**Background**

Building-services contractors need a pneumatic damper actuator, with its own mounting bracket, for ventilation ducts. It positions the damper from a controller's air pressure. When the air is lost, it must pull the damper to its safe position unaided. We make HVAC controls, about 4,000 of this type a year.

**Goals**

- Stroke 76 mm, pushing on air; about 35 mm/s from a controller passing 12 L/min at working pressure.
- On 138 kPa, at least 433 N retracted and 249 N at full stroke.
- Return pull of at least 200 N throughout.
- Whole stroke within 40 to 100 kPa.
- 100,000 strokes.
- Factory cost below €40, with tools repaid in five years.

**Constraints**

- Clean, dry air through 6.35 × 1 mm polyethylene tube; safe at 207 kPa, even with the damper jammed.
- −29 to 82 °C.
- Retracted and in line: at most 350 mm long and 120 mm wide. Mass at most 2.5 kg, for one fitter overhead.
- The damper crank turns about 90° parallel to the duct wall, 96 mm above it, on a 54 mm radius. It is 6 to 10 mm thick, usually 19 and at most 30 mm wide, with a hole for a 6 mm pin. It loads the actuator sideways with 5 N. Its line may lie 15° off the bracket's.
- Duct walls are flat, up to 3 mm thick. The front M6 holes are 71 mm apart. Some frames add pairs at the same spacing, 27 mm (±2 mm) and 126 mm behind them; others add two holes 45 and 98 mm behind, 7 mm off centre. A 12 mm high joint flange may cross the wall from 180 mm behind the front holes.
- A stock position indicator screws to the actuator's front with two 4.8 mm tapping screws 43 mm apart, level or upright.
- Our moulds have no side slides, and we have no welding shop.

## Design

**How much air area**

The hardest point is full stroke. There the air must beat the return spring, friction and the 249 N load together. I want the spring to start near 50 kPa and finish below 90 kPa, which leaves room on both sides of the 40 to 100 kPa band.

A spring of 4.7 mm wire, 62.3 mm mean diameter and 8.5 active coils has a rate of 81,500 × 4.7⁴ / (8 × 62.3³ × 8.5) = 2.42 N/mm. It is 250 mm free and 140 mm fitted, so it pulls 266 N at home and 450 N at full stroke. The 5 N side load, 180 mm ahead of the front face at full stroke, puts about 77 N in total on two bushes 26 mm apart. At a friction coefficient of 0.2 that costs 15 N. The area needed is (249 + 450 + 15) / 0.138 = 5,170 mm². The controller's flow sets a ceiling: 12 L/min at 35 mm/s fills 5,700 mm². I settle on 5,202 mm² at full stroke and 5,338 mm² at home; the difference comes from mould draft.

The worst load is a jammed damper at 207 kPa: 0.207 × 5,338 − 266 = 839 N through the rod, clevis, pivot and bracket. The other way, a stuck damper on a vented line sees the spring's 450 N.

**Sealing a 76 mm stroke inside 120 mm**

A flat diaphragm travels perhaps a quarter of its diameter, so 76 mm would need about 300 mm. A sliding piston of this area has some 260 mm of seal lip. At 0.2 N per mm it would drag with 50 N, and I can spare 19 N. A rolling diaphragm fits the width and rubs on nothing, so I take that.

The rubber is a 1 mm neoprene hat over a piston cup. It rolls from the 38 mm radius skirt onto a bore of about 44 mm radius, through a fold 6.5 mm wide. At 207 kPa the fold carries 0.207 × 6.5 / 2 / 1 = 0.7 MPa. The hat has no centre hole, so the piston's fastening cannot leak. The spring sits inside the cup. In a chamber of its own it would add its 64 mm compressed length, and the whole would pass 350 mm.

At home the diaphragm rests on ribs in the cap. At full stroke the skirt meets twelve ribs on the front wall, with the spring still 15 mm from solid.

**Letting the body follow the crank**

The crank pin moves about 16 mm sideways in a quarter turn, so the body must swing. Trunnions at its middle would have to stand above and below it, and the upper one would need a steel frame reaching round the body. I pivot the rear end on an upright post instead, on the rod's own axis.

A steel rear bracket screwed to the cap would be one more piece with its own fasteners. The cost aim decides for two ears moulded on the cap. The upper ear lies on the axis and passes the thrust straight to the post. The lower one, 30 mm below, has a 14 mm hole round a 12 mm shank, so the body can rock about 2° either way. I estimate that the bracket flexes about 1.1° at 249 N. The play keeps that flexing from loading the rod's bushes. In a jam at 207 kPa the flexing reaches about 3.7°. The side load that the bushes then take has yet to be worked out, and may need a wider hole.

An ordinary M10 bolt as the post would carry 839 × 62 mm = 52 N·m at its thread root, about 975 MPa, beyond the 940 MPa yield of class 10.9. So the post gets a collar clamped on the plate and a plain 12 mm shank: 839 × 57 / 170 mm³ = 280 MPa. It is cold-headed from 23MnB4 and hardened. Without a welding shop, one nut and a lock washer hold it, at a torque still to be calculated.

**A plate that steps over the flange**

The bracket lies flat for 152 mm and then climbs 29 mm on a 45° ramp. Unloaded, the stud's end is 15 mm above the wall, clear of the 12 mm flange, and the step shortens the post. In a stall the section through the ramp holes sees 839 × 93.5 mm over 296 mm³, or 265 MPa. S355 at 5 mm holds that; 4 mm would reach about 415 MPa. Plate of 8 mm would be stiffer, but the bracket would weigh 1.7 kg and the whole 2.7 kg. Laser cutting and bending need no press tool, which suits 4,000 a year.

**Shells, rod and clevis**

Housing, cap and piston are PA6-GF30. Die-cast aluminium shells with the same walls would weigh twice as much. A moulded bore is ready to use, and a €15,000 mould spread over 20,000 pieces adds €0.75. Every shape draws straight along the axis, because our moulds have no slides; the ear holes are drilled afterwards. Walls are about 3 mm. As a clamped disc, the cap's rear wall sees 0.75 × 0.207 × 42² / 3² = 30 MPa.

Four tapping screws join the shells on a 114 mm circle. On the diagonals, their bosses stay inside the band's width. When the shells close hard together, the cap's spigot squeezes the bead from 3.1 to 2.5 mm, so the seal does not depend on screw torque.

The rod is nickel-plated free-cutting steel, 11.94 mm, in two flanged plastic bushes. Heat-staked nylon holds their flanges when warmth loosens the press fit. An M8 link rod sets the length, 3 mm in or 6 mm out, and a jam nut locks it. The clevis is die-cast aluminium, riveted to the link. Its first pin hole lets a 19 mm crank lean 45° either way, and a second hole 10 mm further out serves wide cranks.

I buy the bushes, screws, nuts, rings, pin and split pin. The brass hose barb is bought too. It sits 24 mm above the axis, so the tube passes over the post. There are no cables. Four holes in the front wall take the indicator level or upright, and the two it leaves open let the spring side breathe.

**Keeping the spring captive**

1. Press and stake the bushes; screw the rod to the piston.
2. Put in the spring, then press the piston down in a guarded press and fit a circlip to the rod ahead of the front bush. When the press lets go, the rod returns 1.3 mm and the spring is captive. It stays so whenever the cap comes off for service.
3. Screw in the riveted link and clevis with the jam nut.
4. Lay in the diaphragm, close the cap with its four screws and fit the barb.
5. Clamp the post in the bracket, lower the body onto it and push on the E-ring. Pin and mounting bolts come last.

**Check against the brief**

- Stroke: met, 76 mm between stops.
- Speed: 35 mm/s needs 11.2 L/min; to be tested.
- Thrust retracted: to be tested. 737 − 266 = 471 N, about 461 N after friction; the spring's tolerance must fit in the 28 N left.
- Thrust at full stroke: to be tested. 718 − 450 = 268 N, about 253 N after friction, so almost nothing is spare: a spring 1% too strong uses it up. It must be made softer; the return pull has room.
- Return pull: met, about 250 N at its weakest against 200 N.
- Control band: met, about 47 to 89 kPa including friction.
- 100,000 strokes: to be tested. The rubber has no fabric, and must get a layer if it tears.
- 207 kPa and a jam: to be tested, with the nylon warm. The steel parts worked out above stay below yield.
- −29 to 82 °C: to be tested, above all the cold rubber and the warm nylon.
- Size: met, 311 × 103 mm.
- Mass: met. I planned 1.8 kg; the pieces add up to about 2.1 kg, and 2.5 kg is allowed.
- Tube, crank and indicator: met, with a 5.2 mm barb for the tube's 4.35 mm bore, a slot at least 10.9 mm wide for the 10 mm crank, and holes 43 mm apart.
- Flange: 3 mm clear at rest. The bracket's dip in a jam isn't worked out; if it is more, the stud must be shorter.
- Wall holes: met. All line up. The bend starts 148 mm from the bracket's front edge; at the pair by the ramp the lock washers end at 140 mm and the holes at 137.5 mm. That leaves the washers 8 mm clear and the holes 10 mm, twice the plate's thickness, so that bending does not pull them out of shape. With the ramp 11 mm further forward, the washers would overlap the bend by 3 mm and seat unevenly.
- 15° off line: met; nothing stops the swing except the crank.
- Cost: not costed, nor is the tools' payback; every piece and mould needs a price before release. The moulded ears, the ready-moulded bore and the laser-cut bracket serve it.

The weak spots are of my own making, and stay open. The front bolts sit 8 mm from the bracket's edge. A stuck damper under the spring's pull levers 450 × 96 mm on them, 5.4 kN for the pair, and on that pair alone the actuator could tear loose overhead. So we supply four bolts with nuts and washers, and the fitting instructions must demand the second pair through the slots, into newly drilled holes where the frame has none. The buyer has yet to agree to that drilling. The slots lie 35 mm from the edge, which brings the pull down to 1.2 kN. The hold of the M6 heads in the thinnest duct wall is still to be tested; they may need large washers. The barb's taper would split the nylon boss if driven home, so it goes in 5 mm, one turn past hand-tight. Nothing keys the rod against turning except the diaphragm's grip and the crank, so the fitter must hold its flats when turning the jam nut.

design.py (build123d, millimetres) builds the pieces and their assembly, and ends with product, the parts list, where each made piece names the folder of its shop programs. Its other words: bodies: what moves as one, the first standing still; joins: how the copies of a body hold; joints: a tree, each at 0 in the pose drawn; after: joints that move first; holds_by: the pair that keeps a setting, or hand, or load; flexible: thin and springy; stops: copies that meet at the end of a range; springs: their two ends; order: each copy with the way it comes from, and how far; show: about six seconds of the product at work; stands: false if it is held, hung or bolted down; mounted: what a wall, door or bench holds; set: formed after fitting; comes_out: pulls right out; bends: pressed aside as the other moves; carries: the load of its use; yearly: how many are made in a year; spec: the ratings, loads, sizes and flows of such a product; drives: what moves each axis; tools: tool points with their payload.

FILE: design.py
"""Pneumatic damper actuator: rolling diaphragm, spring return, 76 mm stroke, post-mounted on an offset bracket."""
import math

from build123d import *


BASE = (Align.CENTER, Align.CENTER, Align.MIN)
HANG = (Align.CENTER, Align.CENTER, Align.MAX)

# ---------------------------------------------------------------- ratings
STROKE, SPEED = 76, 35  # mm, and mm a second on a controller's usual flow
SUPPLY_BAR, LIMIT_BAR = 1.38, 2.07
THRUST_END, THRUST_START = 249, 433  # N on the usual supply, at full stroke and retracted

# ---------------------------------------------------------------- bracket: y along it from the post, z from the floor
BRACKET_W, BRACKET_T = 85, 5
BRACKET_FRONT, BRACKET_REAR = -291, 20
LOWER_FLAT = 152  # from the front edge to the foot of the ramp; the bend stays clear of the holes and washers before it
STEP, RAMP_ANGLE, BRACKET_BEND_R = 29, 45, 10  # the inside radius that S355 needs
FRONT_CORNER_R, REAR_CORNER_R = 4, 2.5
BRACKET_HOLE_D, BOLT_HOLE_D = 7, 6.6
EDGE_HOLE_X = 35.5
BOLT_Y = BRACKET_FRONT + 8
SLOT_Y, SLOT_L = BRACKET_FRONT + 35, 11
RAMP_HOLE_Y = BRACKET_FRONT + 134
MID_HOLE_X, MID_HOLE_YS = 7, (BRACKET_FRONT + 53, BRACKET_FRONT + 106)
POST_HOLE_D = 11
BOLT_D, BOLT_L, BOLT_AF, BOLT_HEAD_H, BOLT_NUT_H = 6, 16, 10, 4, 5.2  # ISO 4017 and ISO 4032 M6
BRACKET_Z = BOLT_HEAD_H  # underside of the lower flat, which stands on the bolt heads
RAISED_Z = BRACKET_Z + STEP  # underside of the raised flat
RAMP_FOOT_Y = BRACKET_FRONT + LOWER_FLAT
RAMP_HEAD_Y = RAMP_FOOT_Y + STEP / math.tan(math.radians(RAMP_ANGLE))

# ---------------------------------------------------------------- body: z along the rod, rearward from the front face
AXIS_Z = 100  # height of the rod above the floor
POST_AT = 169  # the post behind the front face
SWING = 3
WALL = 3
RIB_T, ROOT_R = 2.2, 0.75  # ribs, and the radius at the root of ribs and bosses
DRAFT = math.tan(math.radians(1))
RIB_DRAFT = math.tan(math.radians(0.6))

FRONT_R, FRONT_EDGE_R = 46, 3.5
PAD_R, PAD_H = 13, 1.5  # pilot round the rod
SHOULDER_Z, BAND_Z, SEAM_Z, BAND_END_Z, BODY_L = 83, 88, 107, 110, 153
BAND_R = 51.5
FRONT_HOLE_CIRCLE, PILOT_D = 43, 4.1  # pilots for 4.8 tapping screws; the front ones also vent the spring room
FRONT_BOSS_D, FRONT_BOSS_END = 10, 14
HUB_R, HUB_END = 10, 36
GUSSET_T = 2.6
STOP_RIBS, STOP_RIB_R = 12, 34.5
GROOVE_Z, LIP_Z, SPIGOT_Z = 88.5, 90, 91  # bead groove's floor, its lip and the cap's end
GROOVE_R, SOCKET_R, SPIGOT_PLAY = 45.6, 48.5, 0.2
SCREW_CIRCLE, BOSS_D, BOSS_WEB_T = 114, 12.8, 4
BOSS_FRONT_Z, BOSS_REAR_Z = 81, 128
SCREW_HOLE_D = 5.3

CAP_R, CAP_REAR_R, CAP_EDGE_R = 46, 45, 4
CAP_NECK_R, CAP_NECK_Z, CAP_SHOULDER_Z = 47.6, 112, 118  # the band slopes into the dome, so that the wall stays even
CAP_RIB_END = 147
REST_Z, REST_RIBS, REST_RIB_R = 147, 8, 8  # ribs in the cap on which the diaphragm rests
EAR_T, EAR_R = 5, 13  # two pivot ears, moulded on the cap
THRUST_EAR_W, THRUST_HOLE_D = 76, 10.3  # this ear lies on the rod's axis and takes the whole thrust
GUIDE_EAR_W, GUIDE_HOLE_D, GUIDE_EAR_Y = 40, 14, 30  # its wide hole lets the body rock 2 degrees as the bracket flexes
CHEEK_X, CHEEK_H = 14, 9  # ribs from ear to ear
PORT_Y, PORT_BOSS_D, PORT_Z = -24, 18, 160  # air port above the ears
PORT_D, PORT_PITCH, PORT_DRILL_D, PORT_CORE_D = 9.728, 0.907, 8.8, 8.3  # Rp 1/8 to ISO 7-1
FITTING_THREAD_L, FITTING_AF, FITTING_HEX_H = 9.5, 11, 5
FITTING_GRIP = 5  # R1/8 goes in one turn past hand-tight and no further, or its taper splits the nylon boss
TAIL_D, TAIL_L, TAIL_BORE, BARB_D, BARBS = 4.4, 14, 2.8, 5.2, 3  # for 1/4 in (6.35 x 1) polyethylene tube
FITTING_Z = PORT_Z - FITTING_GRIP
FITTING_L = FITTING_THREAD_L + FITTING_HEX_H + TAIL_L

DIAPHRAGM_T, FOLD_Z = 1, 85.5
BEAD_W, BEAD_H = 2.2, 3.1  # free size: the spigot squeezes it by a fifth
PISTON_R, SKIRT_Z, SKIRT_T, CROWN_EDGE_R = 38, 81, 2, 4  # the skirt runs on 4.5 mm past the fold
SKIRT_EDGE_R = 0.4
CROWN_Z = REST_Z - DIAPHRAGM_T
PISTON_HUB_R, PISTON_HUB_Z, SOCKET_D, PISTON_RIBS = 9, 121, 12.15, 6
PISTON_SCREW_D, PISTON_SCREW_L, PISTON_SCREW_HEAD, PISTON_HOLE_D = 5, 16, 11.2, 5.5  # ISO 10642 M5
PISTON_SCREW_Z = CROWN_Z - 0.3  # the head stays clear of the diaphragm
STOP_Z = SKIRT_Z - STROKE

SPRING_WIRE, SPRING_OD, SPRING_COILS, SPRING_FREE = 4.7, 67, 8.5, 250  # strokes on 50 to 87 kPa, plus friction
SPRING_GRIND = 0.1
SPRING_FITTED, SHEAR_MODULUS = CROWN_Z - 2 * WALL, 81500
SPRING_RATE = SHEAR_MODULUS * SPRING_WIRE ** 4 / (8 * (SPRING_OD - SPRING_WIRE) ** 3 * SPRING_COILS)
SPRING_SEAT_R = SPRING_OD / 2 - SPRING_WIRE - 0.5

BUSH_BORE, BUSH_OD, BUSH_L, BUSH_FLANGE_D, BUSH_FLANGE_T = 12, 14, 12, 20, 1  # plastic flanged bush in the sizes of ISO 3547
BUSH_SEAT_Z, POCKET_R = 0.3, 10.25  # under and round the front bush's flange
STAKE_R, RIM_T = 9.3, 1.2  # how far the stakes reach in over the flanges, and the front rim before it is staked
LUG_R, LUG_T = 13, 1.2  # four lugs over the rear bush's flange
LABEL_Z, LABEL_L, LABEL_W, LABEL_T, LABEL_ANGLE = 69, 18, 23, 0.15, 11

# ---------------------------------------------------------------- rod and clevis, on the same z
ROD_D, ROD_FRONT, ROD_REAR = 11.94, -29, 142
ROD_CHAMFER, ROD_SINK, ROD_AF, ROD_FLAT_L = 0.5, 0.3, 10, 7  # flats hold the rod while the jam nut is turned
ROD_FRONT_TAP, ROD_REAR_TAP = 18, 15  # thread depths
ROD_FRONT_DRILL, ROD_REAR_DRILL, DRILL_ANGLE = (6.8, 22), (4.2, 18), 140  # tap drills and their depths
CIRCLIP_Z, CIRCLIP_GROOVE_D, CIRCLIP_GROOVE_W = -3, 11.5, 1.1  # holds the spring while the cap is off; clear of the bush in use
CIRCLIP_T, CIRCLIP_B, CIRCLIP_LUG, CIRCLIP_LUG_W, CIRCLIP_GAP, CIRCLIP_HOLE_D = 1, 1.8, 3.3, 3.4, 3.3, 1.7  # DIN 471 12 x 1
LINK_D, LINK_PITCH, LINK_THREAD_L, LINK_CHAMFER = 8, 1.25, 23, 0.8  # M8
LINK_GRIP = 14  # thread in the push rod
LINK_END = ROD_FRONT + LINK_GRIP
TENON_D, TENON_L = 6, 10.8  # before it is riveted over
RIVET_D, RIVET_H, RIVET_EDGE_R = 8.4, 1.5, 0.8
JAM_NUT_AF, JAM_NUT_H = 12, 5  # JIS B 1181 small-pattern thin nut M8
CLEVIS_Z = -73  # back of the clevis's hub
CLEVIS_L, CLEVIS_W, CLEVIS_GAP, CLEVIS_CORNER_R = 48, 18, 13, 1
CLEVIS_HUB_D, CLEVIS_HUB_L = 16, 6
CLEVIS_DRAFT, CLEVIS_CORE_DRAFT = 0.75, 1.5  # degrees, outside and inside
CLEVIS_HOLE_D, CLEVIS_HOLES = 6.3, (31.5, 41.5)  # from the back; the pin is in the first, and a wide crank takes the second
CLEVIS_BASE_T, CLEVIS_BASE_HOLE, CLEVIS_CORE_D = 8, 6.1, 5.5  # the rivet head lies on the slot's floor
CLEVIS_SLOT_L = CLEVIS_L - CLEVIS_BASE_T  # room for a 3/4 in crank to turn 90 degrees on the pin
CLEVIS_ROLL = 8
LINK_L = LINK_END - CLEVIS_Z
PIN_D, PIN_L, PIN_HEAD_D, PIN_HEAD_H, PIN_HOLE_D, PIN_HOLE_AT = 6, 22, 10, 2, 1.6, 18.8  # ISO 2341 B
COTTER_D, COTTER_EYE_D, COTTER_LONG, COTTER_SHORT = 1.35, 2.7, 27.5, 16  # ISO 1234, the bent leg trimmed
COTTER_LEAN, COTTER_BEND = 25, 60

# ---------------------------------------------------------------- pivot
POST_SEAT_Z = RAISED_Z + BRACKET_T  # the post's own z starts here, under its collar
STUD_D, STUD_PITCH, STUD_L, STUD_THREAD_L, POST_CHAMFER = 10, 1.5, 19, 16, 1  # M10; it ends 15 mm short of the mounting face
COLLAR_AF, COLLAR_H = 18, 5  # clamped on the bracket, it keeps the bending off the thread
SHANK_D, SHANK_ROOT_R, STUD_ROOT_R, JOURNAL_D, SHOULDER_BREAK = 12, 2, 0.5, 10, 0.2
SHANK_END = AXIS_Z - POST_SEAT_Z - (EAR_T / 2 - (POST_AT - BODY_L - SHANK_D / 2) * RIB_DRAFT)  # the thrust ear rests on this shoulder
E_RING_Z, POST_TOP = 65, 69
E_RING_GROOVE_D, E_RING_OD, E_RING_T = 8, 16, 1  # DIN 6799
E_RING_GROOVE_W = E_RING_T + 0.05
POST_NUT_AF, POST_NUT_H = 16, 8.4  # ISO 4032 M10
LOCK_WASHERS = {6: (11.8, 2.5, 1.6), 10: (18.1, 3.5, 2.2)}  # DIN 127 B: outside, width, thickness

TAPPING_D, TAPPING_L, TAPPING_PITCH = 4.8, 38, 2.16  # housing screws
TAPPING_AF, TAPPING_HEAD_H, TAPPING_FLANGE_D, TAPPING_FLANGE_T = 8, 4.3, 10.5, 0.9  # hexagon washer head to ISO 7053


def outside_r(z):
    """The housing's outer radius."""
    return FRONT_R + z * DRAFT


def bore_r(z):
    """The housing's bore, onto which the diaphragm rolls."""
    return outside_r(z) - WALL


def skirt_r(z):
    """The piston's outer radius."""
    return PISTON_R - (z - SKIRT_Z) * RIB_DRAFT


def air_force(bar, stroke):
    """N on the diaphragm, whose area reaches to the middle of its fold."""
    return bar / 10 * math.pi * ((bore_r(FOLD_Z - stroke / 2) + skirt_r(FOLD_Z + stroke / 2)) / 2) ** 2


def spring_force(stroke):
    return SPRING_RATE * (SPRING_FREE - SPRING_FITTED + stroke)


def profile(corners, plane=Plane.XZ):
    """A closed outline through (u, v) or (u, v, fillet radius)."""
    with BuildSketch() as outline:
        Polygon(*[corner[:2] for corner in corners], align=None)
        for u, v, *radius in corners:
            if radius:
                fillet(outline.vertices().sort_by_distance((u, v, 0))[0], radius[0])
    return plane * outline.sketch


def rib(root_z, root, tip_z, tip, thickness=RIB_T):
    """A drafted radial rib along +x; root and tip are its (inner, outer) radii."""
    wide, narrow = thickness / 2, thickness / 2 - abs(tip_z - root_z) * RIB_DRAFT
    side = profile([(root[0], root_z), (root[1], root_z), (tip[1], tip_z), (tip[0], tip_z)])
    section = profile([(-wide, root_z), (wide, root_z), (narrow, tip_z), (-narrow, tip_z)], Plane.YZ)
    with BuildPart() as web:
        extrude(side, amount=thickness, both=True)
        extrude(section, amount=SCREW_CIRCLE, both=True, mode=Mode.INTERSECT)
    return web.part


def post(d, root_z, tip_z, draft=RIB_DRAFT, edge=0.0):
    """A drafted boss or core pin on the z axis, d across at its root."""
    tip_r = d / 2 - abs(tip_z - root_z) * draft
    tip = (tip_r, tip_z, edge) if edge else (tip_r, tip_z)
    with BuildPart() as boss:
        revolve(profile([(0, root_z), (d / 2, root_z), tip, (0, tip_z)]), Axis.Z)
    return boss.part


def hexagon(across_flats, height):
    """A hexagon with its corners turned off, standing on z = 0."""
    flat, corner = across_flats / 2, across_flats / math.sqrt(3) + 0.1
    drop = (corner - flat) * math.tan(math.radians(30))
    with BuildPart() as nut:
        with BuildSketch():
            RegularPolygon(flat, 6, major_radius=False)
        extrude(amount=height)
        revolve(profile([(0, 0), (flat - 0.05, 0), (corner, drop), (corner, height - drop), (flat - 0.05, height), (0, height)]),
                Axis.Z, mode=Mode.INTERSECT)
    return nut.part


def pivot_ear(width):
    """A drafted ear on the cap's rear face, square to the post; it spreads from the eye to this width."""
    root_z, tip_z = BODY_L - 1, POST_AT + EAR_R + 1
    wide, narrow = (EAR_T / 2 - (z - BODY_L) * RIB_DRAFT for z in (root_z, tip_z))
    section = profile([(-wide, root_z), (wide, root_z), (narrow, tip_z), (-narrow, tip_z)], Plane.YZ)
    rise = POST_AT - root_z
    slope = math.atan2(rise, width / 2) + math.asin(EAR_R / math.hypot(rise, width / 2))
    side = profile([(-width / 2, root_z), (width / 2, root_z), (0, POST_AT + EAR_R / math.cos(slope), EAR_R)])
    with BuildPart() as ear:
        extrude(side, amount=EAR_T, both=True)
        extrude(section, amount=width, both=True, mode=Mode.INTERSECT)
    return ear.part


# ================================================================ made pieces
def make_bracket():
    """Offset mounting plate; z = 0 is the underside of the lower flat."""
    shift = BRACKET_T * math.tan(math.radians(RAMP_ANGLE / 2))
    inner, outer = BRACKET_BEND_R, BRACKET_BEND_R + BRACKET_T
    side = profile([(BRACKET_FRONT, 0), (RAMP_FOOT_Y + shift, 0, outer), (RAMP_HEAD_Y + shift, STEP, inner), (BRACKET_REAR, STEP),
                    (BRACKET_REAR, STEP + BRACKET_T), (RAMP_HEAD_Y, STEP + BRACKET_T, outer), (RAMP_FOOT_Y, BRACKET_T, inner),
                    (BRACKET_FRONT, BRACKET_T)], Plane.YZ)
    with BuildPart() as bracket:
        extrude(side, amount=BRACKET_W / 2, both=True)
        fillet(bracket.edges().filter_by(Axis.Z).group_by(Axis.Y)[0], FRONT_CORNER_R)
        fillet(bracket.edges().filter_by(Axis.Z).group_by(Axis.Y)[-1], REAR_CORNER_R)
        with BuildSketch():
            with Locations((-EDGE_HOLE_X, 0), (EDGE_HOLE_X, 0)):
                with Locations((0, BOLT_Y)):
                    Circle(BOLT_HOLE_D / 2)
                with Locations((0, SLOT_Y)):
                    SlotOverall(SLOT_L, BRACKET_HOLE_D, rotation=90)
                with Locations((0, RAMP_HOLE_Y)):
                    Circle(BRACKET_HOLE_D / 2)
            with Locations(*[(MID_HOLE_X, y) for y in MID_HOLE_YS]):
                Circle(BRACKET_HOLE_D / 2)
            Circle(POST_HOLE_D / 2)
        extrude(amount=STEP + BRACKET_T, mode=Mode.SUBTRACT)
    return bracket.part


def make_housing(reamed=True, staked=True):
    """Front shell: spring room, rod hub, the diaphragm's bore and the bead groove; a rim and four lugs are heat-staked over the bushes."""
    seat = BUSH_OD / 2
    mouth, waist = (seat, seat) if reamed else (seat - 0.3, seat - 0.5)  # as moulded, the hub is cored from both ends
    lip_z, lug_z = BUSH_SEAT_Z - BUSH_FLANGE_T, HUB_END + BUSH_FLANGE_T
    if staked:
        rim = [(POCKET_R, lip_z), (STAKE_R, lip_z), (STAKE_R, -PAD_H)]
        lug_tip = [(LUG_R, lug_z + LUG_T), (STAKE_R, lug_z + LUG_T), (STAKE_R, lug_z), (POCKET_R, lug_z)]
    else:  # the same plastic, still upright
        rim_z = -PAD_H - (POCKET_R - STAKE_R) * (lip_z + PAD_H) / RIM_T
        stud_z = lug_z + LUG_T * (LUG_R - STAKE_R) / (LUG_R - POCKET_R)
        rim = [(POCKET_R + 0.05, rim_z), (POCKET_R + RIM_T - 0.05, rim_z), (POCKET_R + RIM_T, -PAD_H)]
        lug_tip = [(LUG_R - 0.05, stud_z), (POCKET_R + 0.05, stud_z)]
    band_front = BAND_R - (SEAM_Z - BAND_Z) * DRAFT
    shell = profile([
        *rim, (PAD_R - 0.3, -PAD_H, 0.6), (PAD_R, 0, 0.6), (FRONT_R, 0, FRONT_EDGE_R),
        (outside_r(SHOULDER_Z), SHOULDER_Z, 1), (band_front, BAND_Z, 2), (BAND_R, SEAM_Z),
        (SOCKET_R + 0.8, SEAM_Z), (SOCKET_R + 0.3, SEAM_Z - 1), (SOCKET_R, GROOVE_Z, 0.4),  # socket with its lead-in
        (GROOVE_R + 0.05, GROOVE_Z, 0.4), (GROOVE_R, LIP_Z), (bore_r(LIP_Z), LIP_Z, 0.8), (bore_r(WALL), WALL, 1.5),
        (HUB_R + 0.1, WALL, 1), (HUB_R - 0.3, HUB_END),
        (seat + 0.5, HUB_END), (mouth, HUB_END - 0.5 - seat + mouth), (waist, HUB_END / 2),  # both bush seats, in line
        (mouth, BUSH_SEAT_Z + 0.5 + seat - mouth), (seat + 0.5, BUSH_SEAT_Z), (POCKET_R, BUSH_SEAT_Z)])
    front_r, screw_r = FRONT_HOLE_CIRCLE / 2, SCREW_CIRCLE / 2
    front_boss = post(FRONT_BOSS_D, WALL - 1, FRONT_BOSS_END, edge=0.5)
    front_pilot = post(PILOT_D + 0.2, FRONT_BOSS_END, 0)
    hub_rib = rib(WALL - 1, (HUB_R - 1.5, front_r - 3), FRONT_BOSS_END - 2, (HUB_R - 1.5, front_r - 3))
    hub_gusset = rib(WALL - 1, (HUB_R - 1.5, SPRING_SEAT_R), HUB_END, (HUB_R - 1.5, LUG_R), GUSSET_T)
    lug_side = profile([(POCKET_R, HUB_END), (LUG_R, HUB_END), *lug_tip])
    with BuildPart() as lug:
        extrude(lug_side, amount=WALL, both=True)
        add(rib(HUB_END, (0, BAND_R), HUB_END + 2 * WALL, (0, BAND_R), GUSSET_T - 2 * (HUB_END - WALL + 1) * RIB_DRAFT), mode=Mode.INTERSECT)
    stop_rib = rib(WALL - 1, (STOP_RIB_R, FRONT_R - 1.5), STOP_Z, (STOP_RIB_R + 0.3, FRONT_R - 1.5))
    screw_boss = post(BOSS_D, SEAM_Z, BOSS_FRONT_Z, edge=1)
    screw_pilot = post(PILOT_D + 0.25, SEAM_Z, BOSS_FRONT_Z)
    boss_web = rib(SEAM_Z, (BAND_R - 1.5, screw_r - 3), BAND_Z, (BAND_R - 1.5, screw_r - 3), BOSS_WEB_T)
    boss_foot = rib(BAND_Z, (FRONT_R + 0.5, screw_r - 3), BOSS_FRONT_Z + 1, (FRONT_R + 0.5, screw_r - 3),
                    BOSS_WEB_T - 2 * (SEAM_Z - BAND_Z) * RIB_DRAFT)
    with BuildPart() as housing:
        revolve(shell, Axis.Z)
        with PolarLocations(0, 4):
            add([front_boss.moved(Location((front_r, 0))), hub_rib, hub_gusset.rotate(Axis.Z, 45)])
        fillet(housing.edges(Select.NEW), ROOT_R)
        with PolarLocations(0, STOP_RIBS, 180 / STOP_RIBS):
            add(stop_rib)
        fillet(housing.edges(Select.NEW), ROOT_R)
        with PolarLocations(0, 4, 45):
            add([boss_web, boss_foot])
        fillet(housing.edges(Select.NEW), ROOT_R)
        with PolarLocations(0, 4, 45):
            add(lug.part)
        with PolarLocations(screw_r, 4, 45):
            add(screw_boss)
            add(screw_pilot, mode=Mode.SUBTRACT)
        with PolarLocations(front_r, 4):
            add(front_pilot, mode=Mode.SUBTRACT)
            Cone(PILOT_D / 2 + 0.8, PILOT_D / 2 - 0.2, 2, align=BASE, mode=Mode.SUBTRACT)  # lead-in
    return housing.part


def make_cap(drilled=True):
    """Rear shell: the air chamber, with the spigot that squeezes the bead, the two pivot ears and the air port."""
    spigot_r, floor_z = SOCKET_R - SPIGOT_PLAY, BODY_L - WALL
    shell = profile([
        (GROOVE_R - 0.5, SPIGOT_Z, 0.4), (spigot_r - 0.2, SPIGOT_Z), (spigot_r, SPIGOT_Z + 0.4), (spigot_r + 0.3, SEAM_Z, 0.5),
        (BAND_R, SEAM_Z), (BAND_R - 0.1, BAND_END_Z, 1.5), (CAP_NECK_R, CAP_NECK_Z, 3), (CAP_R, CAP_SHOULDER_Z, 10),
        (CAP_REAR_R, BODY_L, CAP_EDGE_R), (0, BODY_L), (0, floor_z), (CAP_REAR_R - WALL + 0.3, floor_z, 1.5),
        (CAP_R - WALL + 0.3, CAP_SHOULDER_Z, 6), (CAP_NECK_R - WALL + 0.3, CAP_NECK_Z, 6)])
    screw_r = SCREW_CIRCLE / 2
    outer_rib = rib(BAND_END_Z - 1, (CAP_R - 0.5, BAND_R - 0.7), CAP_RIB_END, (CAP_REAR_R - 1, CAP_REAR_R + 0.5), RIB_T + 0.4)
    gusset = rib(BOSS_REAR_Z - 1, (CAP_REAR_R - 0.5, BAND_R - 0.5), CAP_RIB_END, (CAP_REAR_R - 1, CAP_REAR_R + 0.5))
    boss_web = rib(SEAM_Z, (BAND_R - 2, screw_r - 3), BAND_END_Z, (BAND_R - 2, screw_r - 3), BOSS_WEB_T)
    boss_foot = rib(BAND_END_Z - 1, (CAP_R - 0.5, screw_r - 3), BOSS_REAR_Z, (CAP_REAR_R - 0.5, screw_r - 3), WALL)
    screw_boss = post(BOSS_D, SEAM_Z, BOSS_REAR_Z, edge=1)
    screw_hole = post(SCREW_HOLE_D + 0.4, SEAM_Z, BOSS_REAR_Z)
    rest_rib = rib(floor_z + 1, (REST_RIB_R, CAP_REAR_R - 2), REST_Z, (REST_RIB_R + 0.2, CAP_REAR_R - 2))
    thrust_ear, guide_ear = pivot_ear(THRUST_EAR_W), pivot_ear(GUIDE_EAR_W)
    cheek = rib(BODY_L - 1, (0, GUIDE_EAR_Y), BODY_L + CHEEK_H, (0, GUIDE_EAR_Y)).rotate(Axis.Z, 90)
    port_tie = rib(BODY_L - 1, (PORT_Y, 0), PORT_Z - 2, (PORT_Y, 0)).rotate(Axis.Z, 90)
    port_boss, port_core = post(PORT_BOSS_D, BODY_L - 1, PORT_Z, DRAFT, edge=0.8), post(PORT_CORE_D, floor_z, PORT_Z)
    with BuildPart() as outside:
        add([thrust_ear, port_tie])
        with Locations((0, GUIDE_EAR_Y)):
            add(guide_ear)
        with Locations((-CHEEK_X, 0), (CHEEK_X, 0)):
            add(cheek)
        with Locations((0, PORT_Y)):
            add(port_boss)
    with BuildPart() as cap:
        revolve(shell, Axis.Z)
        with PolarLocations(0, 4, 45):
            add(boss_foot)
        fillet(cap.edges(Select.NEW), ROOT_R)
        with PolarLocations(0, 4, 45):
            add([gusset, boss_web])
        with PolarLocations(0, 4):
            add(outer_rib)
        with PolarLocations(screw_r, 4, 45):
            add(screw_boss)
            add(screw_hole, mode=Mode.SUBTRACT)
        with PolarLocations(0, REST_RIBS, 180 / REST_RIBS):
            add(rest_rib)
        fillet(cap.edges(Select.NEW), ROOT_R)
        add(outside.part)
        fillet(cap.edges(Select.NEW), 2 * ROOT_R)
        with Locations((0, PORT_Y)):
            add(port_core, mode=Mode.SUBTRACT)
        if drilled:
            with Locations((0, PORT_Y, floor_z)):
                Cylinder(PORT_D / 2, PORT_Z - floor_z, align=BASE, mode=Mode.SUBTRACT)
            for y, d in ((0, THRUST_HOLE_D), (GUIDE_EAR_Y, GUIDE_HOLE_D)):
                with Locations(Location((0, y, POST_AT), (90, 0, 0))):
                    Cylinder(d / 2, EAR_T, mode=Mode.SUBTRACT)
    return cap.part


def make_piston(drilled=True):
    """Piston cup with the rod's socket."""
    under_z, sink_r = CROWN_Z - WALL, PISTON_SCREW_HEAD / 2 + CROWN_Z - PISTON_SCREW_Z
    socket_r, hole_r, seat_end = SOCKET_D / 2, PISTON_HOLE_D / 2, ROD_REAR - 3
    mouth_r = socket_r + (seat_end - PISTON_HUB_Z) * RIB_DRAFT
    if drilled:
        middle = [(sink_r, CROWN_Z), (hole_r, CROWN_Z - sink_r + hole_r), (hole_r, ROD_REAR)]
    else:  # the sprue stands where the screw's hole will be
        middle = [(0, CROWN_Z), (0, ROD_REAR)]
    cup = profile([
        (PISTON_R, SKIRT_Z, SKIRT_EDGE_R), (skirt_r(CROWN_Z), CROWN_Z, CROWN_EDGE_R), *middle,
        (socket_r, ROD_REAR), (socket_r, seat_end), (mouth_r, PISTON_HUB_Z + 0.6), (mouth_r + 0.6, PISTON_HUB_Z),
        (PISTON_HUB_R - 0.3, PISTON_HUB_Z), (PISTON_HUB_R, under_z, 0.8),
        (PISTON_R - SKIRT_T - (under_z - SKIRT_Z) * DRAFT, under_z, 1.2), (PISTON_R - SKIRT_T, SKIRT_Z, SKIRT_EDGE_R)])
    seat_z = under_z - SPRING_WIRE
    centring = rib(under_z + 1, (PISTON_HUB_R - 1, SPRING_SEAT_R), seat_z, (PISTON_HUB_R - 1, SPRING_SEAT_R - 0.2))
    gusset = rib(seat_z, (PISTON_HUB_R - 1, SPRING_SEAT_R - 0.2), PISTON_HUB_Z + 2, (PISTON_HUB_R - 1, PISTON_HUB_R + 0.5),
                 RIB_T - 2 * (under_z + 1 - seat_z) * RIB_DRAFT)
    with BuildPart() as piston:
        revolve(cup, Axis.Z)
        with PolarLocations(0, PISTON_RIBS):
            add([centring, gusset])
        fillet(piston.edges(Select.NEW), ROOT_R)
    return piston.part


def make_diaphragm():
    """Beaded rolling diaphragm, moulded with its fold, as it lies at rest. All of it"""
    t, bead_r = DIAPHRAGM_T, (GROOVE_R + SOCKET_R) / 2
    inner, outer = skirt_r(FOLD_Z), bore_r(FOLD_Z)
    fold = (outer - inner) / 2 - 0.1
    hat = profile([
        (0, CROWN_Z), (skirt_r(CROWN_Z), CROWN_Z, CROWN_EDGE_R), (inner, FOLD_Z, fold), (outer, FOLD_Z, fold),
        (bore_r(LIP_Z), LIP_Z, 0.8), (bead_r, LIP_Z), (bead_r, LIP_Z + t), (bore_r(LIP_Z) - t, LIP_Z + t, 0.8 + t),
        (outer - t, FOLD_Z + t, fold - t), (inner + t, FOLD_Z + t, fold - t),
        (skirt_r(CROWN_Z) + t, REST_Z, CROWN_EDGE_R + t), (0, REST_Z)])
    with BuildPart() as diaphragm:
        revolve(hat, Axis.Z)
        with BuildSketch(Plane.XZ):
            with Locations((bead_r, (GROOVE_Z + SPIGOT_Z) / 2)):
                SlotOverall(BEAD_H, BEAD_W, rotation=90)
        revolve(axis=Axis.Z)
    return diaphragm.part


def make_spring():
    """Return spring at its fitted length, with its ends closed and ground square"""
    with BuildPart() as spring:
        with Locations((0, 0, SPRING_GRIND)):
            Cylinder(SPRING_OD / 2, SPRING_FITTED, align=BASE)
            Cylinder(SPRING_OD / 2 - SPRING_WIRE, SPRING_FITTED, align=BASE, mode=Mode.SUBTRACT)
    return spring.part


def tapped_hole(face_z, inward, d, thread_depth, drill_d, drill_depth):
    """Half section of a countersunk, drilled and tapped blind hole on the z axis."""
    tip = drill_depth + drill_d / 2 / math.tan(math.radians(DRILL_ANGLE / 2))
    corners = [(0, 0), (d / 2 + ROD_SINK, 0), (d / 2, ROD_SINK), (d / 2, thread_depth), (drill_d / 2, thread_depth),
               (drill_d / 2, drill_depth), (0, tip)]
    return profile([(r, face_z + inward * depth) for r, depth in corners])


def make_push_rod():
    """Ground rod, tapped at both ends, with spanner flats behind the jam nut and a groove for the circlip."""
    with BuildPart() as rod:
        with Locations((0, 0, ROD_FRONT)):
            Cylinder(ROD_D / 2, ROD_REAR - ROD_FRONT, align=BASE)
        chamfer(rod.edges().filter_by(GeomType.CIRCLE), ROD_CHAMFER)
        with Locations((0, 0, ROD_FRONT)):
            with GridLocations(0, ROD_AF + ROD_D, 1, 2):
                Box(ROD_D, ROD_D, ROD_FLAT_L, align=BASE, mode=Mode.SUBTRACT)
        with BuildSketch(Plane.XY.offset(CIRCLIP_Z)):
            Circle(ROD_D)
            Circle(CIRCLIP_GROOVE_D / 2, mode=Mode.SUBTRACT)
        extrude(amount=CIRCLIP_GROOVE_W, mode=Mode.SUBTRACT)
        revolve(tapped_hole(ROD_FRONT, 1, LINK_D, ROD_FRONT_TAP, *ROD_FRONT_DRILL), Axis.Z, mode=Mode.SUBTRACT)
        revolve(tapped_hole(ROD_REAR, -1, PISTON_SCREW_D, ROD_REAR_TAP, *ROD_REAR_DRILL), Axis.Z, mode=Mode.SUBTRACT)
    return rod.part


def make_link_rod(riveted=True):
    """Threaded link; z = 0 is the shoulder on which the clevis is riveted."""
    with BuildPart() as link:
        Cylinder(LINK_D / 2, LINK_L, align=BASE)
        chamfer(link.edges().sort_by(Axis.Z)[-1], LINK_CHAMFER)
        Cylinder(TENON_D / 2, CLEVIS_BASE_T if riveted else TENON_L, align=HANG)
        if riveted:
            with Locations((0, 0, -CLEVIS_BASE_T)):
                Cylinder(RIVET_D / 2, RIVET_H, align=HANG)
            fillet(link.edges().sort_by(Axis.Z)[0], RIVET_EDGE_R)
    return link.part


def clevis_half_width(from_back):
    return CLEVIS_W / 2 - (from_back - CLEVIS_HUB_L) * math.tan(math.radians(CLEVIS_DRAFT))


def make_clevis(drilled=True):
    """Die-cast fork with a square back and a round hub; the hub's face lies on z = 0 and the ears point to -z."""
    draft, slot_z = math.tan(math.radians(CLEVIS_CORE_DRAFT)), CLEVIS_SLOT_L - CLEVIS_L
    mouth, floor = CLEVIS_GAP / 2, CLEVIS_GAP / 2 - CLEVIS_SLOT_L * draft
    slot = profile([(-mouth, -CLEVIS_L), (-floor, slot_z, CLEVIS_CORNER_R), (floor, slot_z, CLEVIS_CORNER_R), (mouth, -CLEVIS_L)])
    hub = post(CLEVIS_HUB_D, -CLEVIS_HUB_L, 0, draft, edge=1.5)
    cored_hole = post(CLEVIS_CORE_D, -CLEVIS_BASE_T, 0, draft)
    with BuildPart() as clevis:
        for from_back in (CLEVIS_HUB_L, CLEVIS_L):
            with BuildSketch(Plane.XY.offset(-from_back)):
                RectangleRounded(2 * clevis_half_width(from_back), 2 * clevis_half_width(from_back), CLEVIS_CORNER_R)
        loft(ruled=True)
        add(hub)
        extrude(slot, amount=CLEVIS_W, both=True, mode=Mode.SUBTRACT)
        add(cored_hole, mode=Mode.SUBTRACT)
        if drilled:
            with BuildSketch(Plane.YZ):
                with Locations(*[(0, -at) for at in CLEVIS_HOLES]):
                    Circle(CLEVIS_HOLE_D / 2)
            extrude(amount=CLEVIS_W, both=True, mode=Mode.SUBTRACT)
            Cylinder(CLEVIS_BASE_HOLE / 2, CLEVIS_BASE_T, align=HANG, mode=Mode.SUBTRACT)
    return clevis.part


def make_post():
    """Pivot post: an M10 stud, a hexagon collar on z = 0, a plain shank, and a journal with the E-ring's groove. All of it"""
    stud, shank, journal, groove = STUD_D / 2, SHANK_D / 2, JOURNAL_D / 2, E_RING_GROOVE_D / 2
    turned = profile([
        (0, -STUD_L), (stud - POST_CHAMFER, -STUD_L), (stud, POST_CHAMFER - STUD_L), (stud, 0, STUD_ROOT_R),
        (COLLAR_AF / 2 - 0.5, 0), (COLLAR_AF / 2 - 0.5, COLLAR_H), (shank, COLLAR_H, SHANK_ROOT_R),
        (shank, SHANK_END - SHOULDER_BREAK), (shank - SHOULDER_BREAK, SHANK_END), (journal, SHANK_END),
        (journal, E_RING_Z), (groove, E_RING_Z), (groove, E_RING_Z + E_RING_GROOVE_W), (journal, E_RING_Z + E_RING_GROOVE_W),
        (journal, POST_TOP - POST_CHAMFER), (journal - POST_CHAMFER, POST_TOP), (0, POST_TOP)])
    collar = hexagon(COLLAR_AF, COLLAR_H)
    with BuildPart() as pivot:
        revolve(turned, Axis.Z)
        add(collar)
    return pivot.part


# ================================================================ bought pieces
def make_nut(d, across_flats, height):
    blank = hexagon(across_flats, height)
    with BuildPart() as nut:
        add(blank)
        Cylinder(d / 2, height, align=BASE, mode=Mode.SUBTRACT)
    return nut.part


def make_mounting_bolt():
    head = hexagon(BOLT_AF, BOLT_HEAD_H)
    with BuildPart() as bolt:
        Cylinder(BOLT_D / 2, BOLT_L, align=HANG)
        chamfer(bolt.edges().sort_by(Axis.Z)[0], 0.1 * BOLT_D)
        add(head)
    return bolt.part


def make_housing_screw():
    r, flange_r = TAPPING_D / 2, TAPPING_FLANGE_D / 2
    head = hexagon(TAPPING_AF, TAPPING_HEAD_H)
    with BuildPart() as screw:
        revolve(profile([(0, -TAPPING_L), (0.5, -TAPPING_L), (r, 0.8 * TAPPING_D - TAPPING_L), (r, 0), (flange_r, 0),
                         (flange_r, TAPPING_FLANGE_T, 0.3), (0, TAPPING_FLANGE_T)]), Axis.Z)
        add(head)
    return screw.part


def make_air_fitting():
    """Barbed brass fitting; its thread starts on z = 0, and is drawn without its taper"""
    r, tail_z, neck = PORT_D / 2, FITTING_THREAD_L + FITTING_HEX_H, TAIL_L / 4
    step = (TAIL_L - neck) / BARBS
    barbs = [corner for n in range(BARBS) for corner in ((TAIL_D / 2, tail_z + neck + n * step), (BARB_D / 2, tail_z + neck + n * step))]
    body = profile([(0, 0), (r - 0.6, 0), (r, 0.6), (r, tail_z), (TAIL_D / 2, tail_z), *barbs, (TAIL_D / 2 - 0.3, FITTING_L), (0, FITTING_L)])
    spanner = hexagon(FITTING_AF, FITTING_HEX_H)
    with BuildPart() as fitting:
        revolve(body, Axis.Z)
        with Locations((0, 0, FITTING_THREAD_L)):
            add(spanner)
        Cylinder(TAIL_BORE / 2, FITTING_L, align=BASE, mode=Mode.SUBTRACT)
        Cylinder(TAIL_BORE, FITTING_THREAD_L, align=BASE, mode=Mode.SUBTRACT)
    return fitting.part


def make_circlip():
    inner, across = CIRCLIP_GROOVE_D / 2, (CIRCLIP_GAP + CIRCLIP_LUG_W) / 2
    down = math.sqrt((inner + CIRCLIP_LUG - CIRCLIP_HOLE_D) ** 2 - across ** 2)
    with BuildPart() as ring:
        with BuildSketch() as flat:
            with Locations((0, 0.2 * CIRCLIP_B)):
                Circle(inner + 0.8 * CIRCLIP_B)  # off centre: the ring thins toward its lugs
            with Locations((-across, -0.6 * inner), (across, -0.6 * inner)):
                Rectangle(CIRCLIP_LUG_W, inner + CIRCLIP_LUG, align=(Align.CENTER, Align.MAX))
            Circle(inner + CIRCLIP_LUG, mode=Mode.INTERSECT)
            Circle(inner, mode=Mode.SUBTRACT)
            Rectangle(CIRCLIP_GAP, inner + 2 * CIRCLIP_LUG, align=(Align.CENTER, Align.MAX), mode=Mode.SUBTRACT)
            fillet(flat.vertices(), 0.15 * CIRCLIP_B)
            with Locations((-across, -down), (across, -down)):
                Circle(CIRCLIP_HOLE_D / 2, mode=Mode.SUBTRACT)
        extrude(amount=CIRCLIP_T)
    return ring.part


def make_piston_screw():
    r, head_r = PISTON_SCREW_D / 2, PISTON_SCREW_HEAD / 2
    with BuildPart() as screw:
        revolve(profile([(0, 0), (head_r, 0), (r, r - head_r), (r, 0.5 - PISTON_SCREW_L), (r - 0.5, -PISTON_SCREW_L),
                         (0, -PISTON_SCREW_L)]), Axis.Z)
        with BuildSketch():
            RegularPolygon(1.5, 6, major_radius=False)
        extrude(amount=-2.2, mode=Mode.SUBTRACT)
    return screw.part


def make_washer(outside, inside, thickness):
    with BuildPart() as washer:
        Cylinder(outside / 2, thickness, align=BASE)
        Cylinder(inside / 2, thickness, align=BASE, mode=Mode.SUBTRACT)
    return washer.part


def make_lock_washer(d):
    outside, width, thickness = LOCK_WASHERS[d]
    ring = make_washer(outside, outside - 2 * width, thickness)
    with BuildPart() as washer:
        add(ring)
        with Locations(Location((outside / 2, 0, thickness / 2), (30, 0, 0))):  # the slanting split
            Box(outside / 2, 0.5, 4 * thickness, mode=Mode.SUBTRACT)
    return washer.part


def make_e_ring():
    with BuildPart() as ring:
        with BuildSketch():
            Circle(E_RING_OD / 2)
            Circle(E_RING_GROOVE_D / 2, mode=Mode.SUBTRACT)
            Rectangle(E_RING_OD, 0.8 * E_RING_GROOVE_D, align=(Align.MIN, Align.CENTER), mode=Mode.SUBTRACT)
        extrude(amount=E_RING_T)
    return ring.part


def make_rod_bush():
    bore, r, end = BUSH_BORE / 2, BUSH_OD / 2, BUSH_FLANGE_T - BUSH_L
    with BuildPart() as bush:
        revolve(profile([(bore, end), (r - 0.45, end), (r, end + 0.8), (r, 0), (BUSH_FLANGE_D / 2, 0), (BUSH_FLANGE_D / 2, BUSH_FLANGE_T, 0.2),
                         (bore + 0.3, BUSH_FLANGE_T), (bore, BUSH_FLANGE_T - 0.3)]), Axis.Z)
    return bush.part


def make_clevis_pin():
    with BuildPart() as pin:
        revolve(profile([(0, -PIN_L), (PIN_D / 2 - 0.8, -PIN_L), (PIN_D / 2, 2 - PIN_L), (PIN_D / 2, 0), (PIN_HEAD_D / 2, 0),
                         (PIN_HEAD_D / 2, PIN_HEAD_H - 1), (PIN_HEAD_D / 2 - 1, PIN_HEAD_H), (0, PIN_HEAD_H)]), Axis.Z)
        with Locations(Location((0, 0, -PIN_HOLE_AT), (90, 0, 0))):
            Cylinder(PIN_HOLE_D / 2, 2 * PIN_D, mode=Mode.SUBTRACT)
    return pin.part


def make_split_pin():
    """Eye above z = 0, legs along -z; the short leg is bent toward -x behind the clevis pin."""
    gap, turn = 0.01 * COTTER_D, math.radians(COTTER_BEND)
    eye_r = (COTTER_EYE_D - COTTER_D) / 2 + gap
    eye_z = 0.7 * COTTER_EYE_D
    foot_r = (eye_z ** 2 + gap ** 2 - eye_r ** 2) / (2 * (eye_r - gap))
    x, z = (foot_r + gap) * eye_r / (foot_r + eye_r), foot_r * eye_z / (foot_r + eye_r)
    with BuildPart() as cotter:
        with BuildSketch() as section:  # half-round wire, the flat inside
            Circle(COTTER_D / 2)
            with Locations((-gap, 0)):
                Rectangle(COTTER_D, COTTER_D, align=(Align.MIN, Align.CENTER), mode=Mode.SUBTRACT)
        with BuildLine(Plane.XZ) as bent_leg:
            Line((-gap, 0), (-gap, -PIN_D))
            knee = JernArc((-gap, -PIN_D), (0, -1), COTTER_D, -COTTER_BEND)
            PolarLine(knee @ 1, COTTER_SHORT - PIN_D - COTTER_D * turn, direction=knee % 1)
        sweep(section.sketch, path=bent_leg.line)
        with BuildLine(Plane.XZ) as eye_and_leg:
            foot = TangentArc((-gap, 0), (-x, z), tangent=(0, 1))
            eye = TangentArc((-x, z), (x, z), tangent=foot % 1)
            TangentArc((x, z), (gap, 0), tangent=eye % 1)
            Line((gap, 0), (gap, -COTTER_LONG))
        sweep(section.sketch, path=eye_and_leg.line)
    return cotter.part


def make_label():
    """Rating label, left blank, as it lies on the housing's +x side."""
    start, end = LABEL_Z - LABEL_L, LABEL_Z + LABEL_L
    with BuildPart() as label:
        revolve(profile([(outside_r(start), start), (outside_r(start) + LABEL_T, start), (outside_r(end) + LABEL_T, end),
                         (outside_r(end), end)]).rotate(Axis.Z, -45), Axis.Z, 90)
        with BuildSketch(Plane.YZ):
            with Locations((0, LABEL_Z)):
                RectangleRounded(LABEL_W, LABEL_L, 2)
        extrude(amount=BAND_R, mode=Mode.INTERSECT)
    return label.part


# ================================================================ places
BODY = Location((0, 0, AXIS_Z), (0, 0, SWING)) * Location((0, -POST_AT, 0), (-90, 0, 0))  # the body's +y is down
CLEVIS = BODY * Location((0, 0, CLEVIS_Z), (0, 0, -CLEVIS_ROLL))
PIN_SEAT = clevis_half_width(CLEVIS_HOLES[0] - PIN_HEAD_D / 2)
PIN = CLEVIS * Location((-PIN_SEAT, 0, -CLEVIS_HOLES[0]), (0, -90, 0)) * Location((0, 0, 0), (0, 0, -COTTER_LEAN))
COTTER = PIN * Location((0, -PIN_D / 2, -PIN_HOLE_AT), (90, 0, 0))


def point(place, x=0.0, y=0.0, z=0.0):
    return [round(v, 3) for v in (place * Location((x, y, z))).position]


def way(place, x=0.0, y=0.0, z=0.0):
    return [round(v, 5) for v in (place * Location((x, y, z))).position - place.position]

if __name__ == "__main__":
    bush, housing_screw = make_rod_bush(), make_housing_screw()
    bolt, bolt_nut, bolt_washer = make_mounting_bolt(), make_nut(BOLT_D, BOLT_AF, BOLT_NUT_H), make_lock_washer(BOLT_D)
    post_washer_z = RAISED_Z - LOCK_WASHERS[STUD_D][2]
    bolts_at = [(x, y) for y in (BOLT_Y, SLOT_Y) for x in (-EDGE_HOLE_X, EDGE_HOLE_X)]  # the pair in the slots takes the spring's pull
    flat_z = BRACKET_Z + BRACKET_T
    assembly = Compound(children=[
        Location((0, 0, BRACKET_Z)) * make_bracket(),  # Bracket-1
        *[Location((x, y, BRACKET_Z), (180, 0, 0)) * bolt for x, y in bolts_at],  # Mounting bolt
        *[Location((x, y, flat_z), (0, 0, 90)) * bolt_washer for x, y in bolts_at],  # Mounting lock washer
        *[Location((x, y, flat_z + LOCK_WASHERS[BOLT_D][2]), (0, 0, 20)) * bolt_nut for x, y in bolts_at],  # Mounting nut
        Location((0, 0, POST_SEAT_Z)) * make_post(),  # Post-1
        Location((0, 0, post_washer_z)) * make_lock_washer(STUD_D),  # Post lock washer-1
        Location((0, 0, post_washer_z - POST_NUT_H)) * make_nut(STUD_D, POST_NUT_AF, POST_NUT_H),  # Post nut-1
        Location((0, 0, POST_SEAT_Z + E_RING_Z), (0, 0, -90)) * make_e_ring(),  # E-ring-1
        BODY * make_housing(),  # Housing-1
        BODY * Location((0, 0, BUSH_SEAT_Z), (180, 0, 0)) * bush,  # Rod bush-1
        BODY * Location((0, 0, HUB_END)) * bush,  # Rod bush-2
        BODY * Location((0, 0, WALL - SPRING_GRIND)) * make_spring(),  # Return spring-1
        BODY * make_diaphragm(),  # Rolling diaphragm-1
        BODY * make_cap(),  # Cap-1
        *[BODY * Location((0, 0, BOSS_REAR_Z)) * at * housing_screw for at in PolarLocations(SCREW_CIRCLE / 2, 4, 45)],  # Housing screw
        BODY * Location((0, PORT_Y, FITTING_Z)) * make_air_fitting(),  # Air fitting-1
        BODY * Location((0, 0, 0), (0, 0, -LABEL_ANGLE)) * make_label(),  # Label-1
        BODY * make_piston(),  # Piston-1
        BODY * Location((0, 0, PISTON_SCREW_Z)) * make_piston_screw(),  # Piston screw, thread lock-1
        BODY * make_push_rod(),  # Push rod-1
        BODY * Location((0, 0, CIRCLIP_Z), (0, 0, 180)) * make_circlip(),  # Rod circlip-1
        BODY * Location((0, 0, ROD_FRONT - JAM_NUT_H)) * make_nut(LINK_D, JAM_NUT_AF, JAM_NUT_H),  # Jam nut-1
        CLEVIS * make_link_rod(),  # Link rod-1
        CLEVIS * make_clevis(),  # Clevis-1
        PIN * make_clevis_pin(),  # Clevis pin-1
        COTTER * make_split_pin(),  # Split pin-1
    ])

FORWARD, REARWARD, UP, DOWN = way(BODY, z=-1), way(BODY, z=1), [0, 0, 1], [0, 0, -1]
UPRIGHT = 90 + CLEVIS_ROLL  # the turn that sets the clevis pin parallel to the post
LINK_IN, LINK_OUT, NUT_BACK = (round(360 * mm / LINK_PITCH)
                               for mm in (ROD_FRONT_TAP - LINK_GRIP - 1, LINK_THREAD_L + 2, LINK_THREAD_L - LINK_GRIP - JAM_NUT_H))
PIN_AT = point(CLEVIS, z=-CLEVIS_HOLES[0])
HOUSING_SCREWS = [f"Housing screw-{n}" for n in range(1, 5)]
PISTON_FORCE = round(air_force(SUPPLY_BAR, STROKE))  # N at full stroke
SPRING_PULL = round(spring_force(STROKE))  # N at full stroke, vented
STALL_PUSH = round(air_force(LIMIT_BAR, 0) - spring_force(0))  # N with the damper jammed, at the limit of pressure


def thread(male, d, pitch, start, end):
    return {"male": male, "d": d, "pitch": pitch, "from": [0, 0, start], "to": [0, 0, end]}


def lock_washer(d, grams):
    outside, _, thickness = LOCK_WASHERS[d]
    return {"bought": f"spring lock washer M{d}, DIN 127 B, {outside} x {thickness}", "material": "zinc steel", "finish": "zinc steel", "grams": grams}


product = {
    "name": "Pneumatic damper actuator with post-mount bracket",
    "yearly": 4000,
    "pieces": {
        "Bracket": {"folder": "bracket", "material": "structural steel S355", "finish": "#b3a672 zinc steel"},  # yellow-passivated
        "Housing": {"folder": "housing", "material": "PA6-GF30", "finish": "black plastic", "set": True},
        "Cap": {"folder": "cap", "material": "PA6-GF30", "finish": "black plastic"},
        "Piston": {"folder": "piston", "material": "PA6-GF30", "finish": "black plastic"},
        "Rolling diaphragm": {"folder": "diaphragm", "material": "rubber CR", "finish": "black rubber"},
        "Return spring": {"folder": "spring", "material": "spring steel", "finish": "blackened steel"},
        "Push rod": {"folder": "push_rod", "material": "free-cutting steel 11SMnPb30", "finish": "nickel",
                     "threads": [thread(False, LINK_D, LINK_PITCH, ROD_FRONT, ROD_FRONT + ROD_FRONT_TAP)]},
        "Link rod": {"folder": "link_rod", "material": "bolt steel 23MnB4", "finish": "zinc steel", "set": True,
                     "threads": [thread(True, LINK_D, LINK_PITCH, LINK_L, LINK_L - LINK_THREAD_L)]},
        "Clevis": {"folder": "clevis", "material": "aluminium A380", "finish": "aluminium"},
        "Post": {"folder": "post", "material": "bolt steel 23MnB4", "finish": "zinc steel",
                 "threads": [thread(True, STUD_D, STUD_PITCH, -STUD_L, STUD_THREAD_L - STUD_L)]},
        "Rod bush": {"bought": "flanged plain bush 12 x 14 x 12, flange 20, plastic", "material": "filled pa6 with solid lubricant",
                     "finish": "black plastic", "grams": 0.94},
        "Housing screw": {"bought": f"hexagon washer head tapping screw for plastics {TAPPING_D} x {TAPPING_L}, zinc-plated",
                          "material": "case-hardened steel", "finish": "zinc steel", "grams": 6.5,
                          "threads": [thread(True, TAPPING_D, -TAPPING_PITCH, 0, -TAPPING_L)]},
        "Air fitting": {"bought": "hose barb fitting R1/8 with thread sealant, for 1/4 in polyethylene tube, straight, brass",
                        "material": "brass", "finish": "brass", "grams": 9.4,
                        "threads": [{**thread(True, PORT_D, PORT_PITCH, 0, FITTING_THREAD_L), "taper": "1:16"}]},
        "Rod circlip": {"bought": "shaft circlip DIN 471 12 x 1, groove 11.5 x 1.1", "material": "spring steel",
                        "finish": "blackened spring steel", "grams": 0.496},
        "Piston screw, thread lock": {"bought": f"ISO10642 M{PISTON_SCREW_D}x{PISTON_SCREW_L}"},
        "Jam nut": {"bought": "small-pattern thin nut M8, 12 across flats, zinc-plated", "material": "mild steel", "finish": "zinc steel",
                    "grams": 2.9, "threads": [thread(False, LINK_D, LINK_PITCH, 0, JAM_NUT_H)]},
        "Clevis pin": {"bought": "clevis pin ISO2341 B 6 x 22, 1.6 mm cross hole, zinc-plated", "material": "free-cutting steel",
                       "finish": "zinc steel", "grams": 6.02},
        "Split pin": {"bought": "opened split pin ISO1234 1.6 x 25, in 6 mm pin, zinc-plated steel", "material": "mild steel",
                      "finish": "zinc steel", "grams": 0.3, "flexible": True},  # soft wire that is bent after fitting, not a spring
        "Post nut": {"bought": f"ISO4032 M{STUD_D}"},
        "Post lock washer": lock_washer(STUD_D, 2.6),
        "E-ring": {"bought": f"DIN6799 {E_RING_GROOVE_D}"},
        "Mounting bolt": {"bought": f"ISO4017 M{BOLT_D}x{BOLT_L}"},
        "Mounting lock washer": lock_washer(BOLT_D, 0.86),
        "Mounting nut": {"bought": f"ISO4032 M{BOLT_D}"},
        "Label": {"bought": "blank self-adhesive polyester label 18 x 23", "material": "PET", "finish": "white plastic", "grams": 0.1},
    },
    "bodies": {
        "bracket": ["Bracket-1"],
        "body": ["Housing-1", "Rod bush-1", "Rod bush-2", "Return spring-1", "Rolling diaphragm-1", "Cap-1", *HOUSING_SCREWS,
                 "Air fitting-1", "Label-1"],
        "rod": ["Piston-1", "Piston screw, thread lock-1", "Push rod-1", "Rod circlip-1"],
        "link": ["Link rod-1", "Clevis-1"],
        "jam nut": ["Jam nut-1"],
        "pin": ["Clevis pin-1", "Split pin-1"],
    },
    "joins": [["Rod bush-1", "Housing-1", "press"], ["Rod bush-2", "Housing-1", "press"],
              ["Housing-1", "Rod bush-1", "stake"], ["Housing-1", "Rod bush-2", "stake"], ["Link rod-1", "Clevis-1", "stake"],
              ["Label-1", "Housing-1", "glue"], ["E-ring-1", "Post-1", "snap"], ["Rod circlip-1", "Push rod-1", "snap"]],
    "joints": [
        # The crank holds the body level; the 2 degrees that the guide ear lets it rock are play, and no joint
        {"name": "swing", "type": "hinge", "on": "bracket", "moves": "body", "at": [0, 0, AXIS_Z], "axis": UP,
         "holds_by": "load"},  # no stop: the damper's crank keeps it within about 15 degrees of the centre line
        # Nothing keys the rod: only the diaphragm's grip on the piston and the crank keep it from turning
        {"name": "stroke", "type": "slide", "on": "body", "moves": "rod", "at": point(BODY, z=HUB_END / 2), "axis": FORWARD, "range": [0, STROKE]},
        {"name": "link setting", "type": "screw", "on": "rod", "moves": "link", "at": point(BODY, z=ROD_FRONT), "axis": FORWARD,
         "pitch": LINK_PITCH, "range": [-LINK_IN, LINK_OUT], "after": {"jam nut": NUT_BACK}, "comes_out": True,
         "holds_by": ["Jam nut-1", "Push rod-1"]},  # off its thread after 14 mm; set it 6 mm out at most, which leaves one diameter
        {"name": "jam nut", "type": "screw", "on": "link", "moves": "jam nut", "at": point(BODY, z=ROD_FRONT), "axis": FORWARD,
         "pitch": LINK_PITCH, "range": [0, NUT_BACK]},  # to the end of the link's thread
        {"name": "clevis pin", "type": "hinge", "on": "link", "moves": "pin", "at": PIN_AT, "axis": way(CLEVIS, x=1), "holds_by": "load"},
    ],
    "stops": [{"joint": "stroke", "at": 0, "between": ["Piston-1", "Rolling diaphragm-1"]},  # which lies on the cap's ribs
              {"joint": "stroke", "at": STROKE, "between": ["Piston-1", "Housing-1"]}],
    "springs": [{"copy": "Return spring-1", "from": ["body", point(BODY, z=WALL)], "to": ["rod", point(BODY, z=WALL + SPRING_FITTED)]}],
    "bends": [["Rolling diaphragm-1", "Piston-1"]],
    # Supply: one air line, 0 to 1.38 bar, on the barbed fitting; venting it is the stop. There are no electrics, boards or cables.
    # The cylinder is cap and housing together, and the diaphragm is the piston's seal
    "drives": [{"joint": "stroke", "by": ["Cap-1", "Piston-1"], "rated": THRUST_END, "peak": THRUST_START, "speed": SPEED}],
    "tools": [{"on": "Clevis-1", "at": PIN_AT, "payload_kg": 0.5}],  # its share of the crank's weight
    "order": [
        {"put": ["Bracket-1"]},
        {"put": ["Post-1"], "from": UP, "travel": 30},
        {"put": ["Post lock washer-1"], "from": DOWN, "travel": 20},
        {"put": ["Post nut-1"], "from": DOWN, "travel": 20},
        {"group": "actuator", "steps": [
            {"put": ["Housing-1"]},
            {"put": ["Rod bush-1"], "from": FORWARD, "travel": 20},
            {"put": ["Rod bush-2"], "from": REARWARD, "travel": 90},
            {"put": ["Return spring-1"], "from": REARWARD, "travel": 110},
            {"group": "piston", "steps": [
                {"put": ["Piston-1"]},
                {"put": ["Push rod-1"], "from": FORWARD, "travel": 60},
                {"put": ["Piston screw, thread lock-1"], "from": REARWARD, "travel": 20}]},
            {"put": ["@piston"], "from": REARWARD, "travel": 175},  # a press squeezes the spring from its free length here
            {"put": ["Rod circlip-1"], "from": FORWARD, "travel": 35},  # from here on the spring is captive, and the press lets go
            {"group": "link", "steps": [
                {"put": ["Link rod-1"]},
                {"put": ["Clevis-1"], "from": FORWARD, "travel": 10},
                {"put": ["Jam nut-1"], "from": REARWARD, "travel": 25}]},
            {"put": ["@link"], "from": FORWARD, "travel": 20},
            {"put": ["Rolling diaphragm-1"], "from": REARWARD, "travel": 65},
            {"put": ["Cap-1"], "from": REARWARD, "travel": 60},
            {"put": HOUSING_SCREWS, "from": REARWARD, "travel": 70},
            {"put": ["Air fitting-1"], "from": REARWARD, "travel": 30},
            {"put": ["Label-1"], "from": way(BODY, x=1), "travel": 15}]},
        {"put": ["@actuator"], "from": UP, "travel": 65},
        {"put": ["E-ring-1"], "from": [0, 1, 0], "travel": 25},
        {"put": ["Clevis pin-1"], "from": way(PIN, z=1), "travel": 30},
        {"put": ["Split pin-1"], "from": way(COTTER, z=1), "travel": 35},
        {"put": [f"Mounting bolt-{n}" for n in range(1, 5)], "from": DOWN, "travel": 20},
        {"put": [f"Mounting lock washer-{n}" for n in range(1, 5)], "from": UP, "travel": 15},
        {"put": [f"Mounting nut-{n}" for n in range(1, 5)], "from": UP, "travel": 15},
    ],
    "show": [
        {"move": {"jam nut": 2 * UPRIGHT}, "seconds": 0.3},
        {"move": {"link setting": -UPRIGHT, "swing": -12}, "seconds": 0.7},
        {"move": {"jam nut": UPRIGHT}, "seconds": 0.3},
        {"move": {"stroke": STROKE / 2, "swing": -8, "clevis pin": -45}, "seconds": 1.2},
        {"move": {"stroke": STROKE, "swing": -12, "clevis pin": -90}, "seconds": 1.2},
        {"move": {"stroke": STROKE / 2, "swing": -8, "clevis pin": -45}, "seconds": 1.2},
        {"move": {"stroke": 0, "swing": -12, "clevis pin": 0}, "seconds": 1.2},
    ],
    "stands": False,
    "mounted": ["Bracket-1"],
    "carries": [{"on": ["Clevis pin-1"], "newtons": STALL_PUSH, "way": REARWARD}],
    "spec": {
        "grams": 1800,
        "celsius": [-29, 82],
        "flows": [{"of": "air", "bar": LIMIT_BAR, "in": point(BODY, y=PORT_Y, z=FITTING_Z + FITTING_L - 1),
                   "out": point(BODY, z=BODY_L - 2 * WALL), "bore": 2}],
        "loads": [{"in": "Cap-1", "bar": LIMIT_BAR}, {"on": "Clevis-1", "newtons": SPRING_PULL, "way": FORWARD, "at": PIN_AT}],
        "work": [{"drive": "stroke", "by": "fluid", "out": "stroke", "travel": STROKE, "newtons": THRUST_END, "rated": PISTON_FORCE}],
    },
}
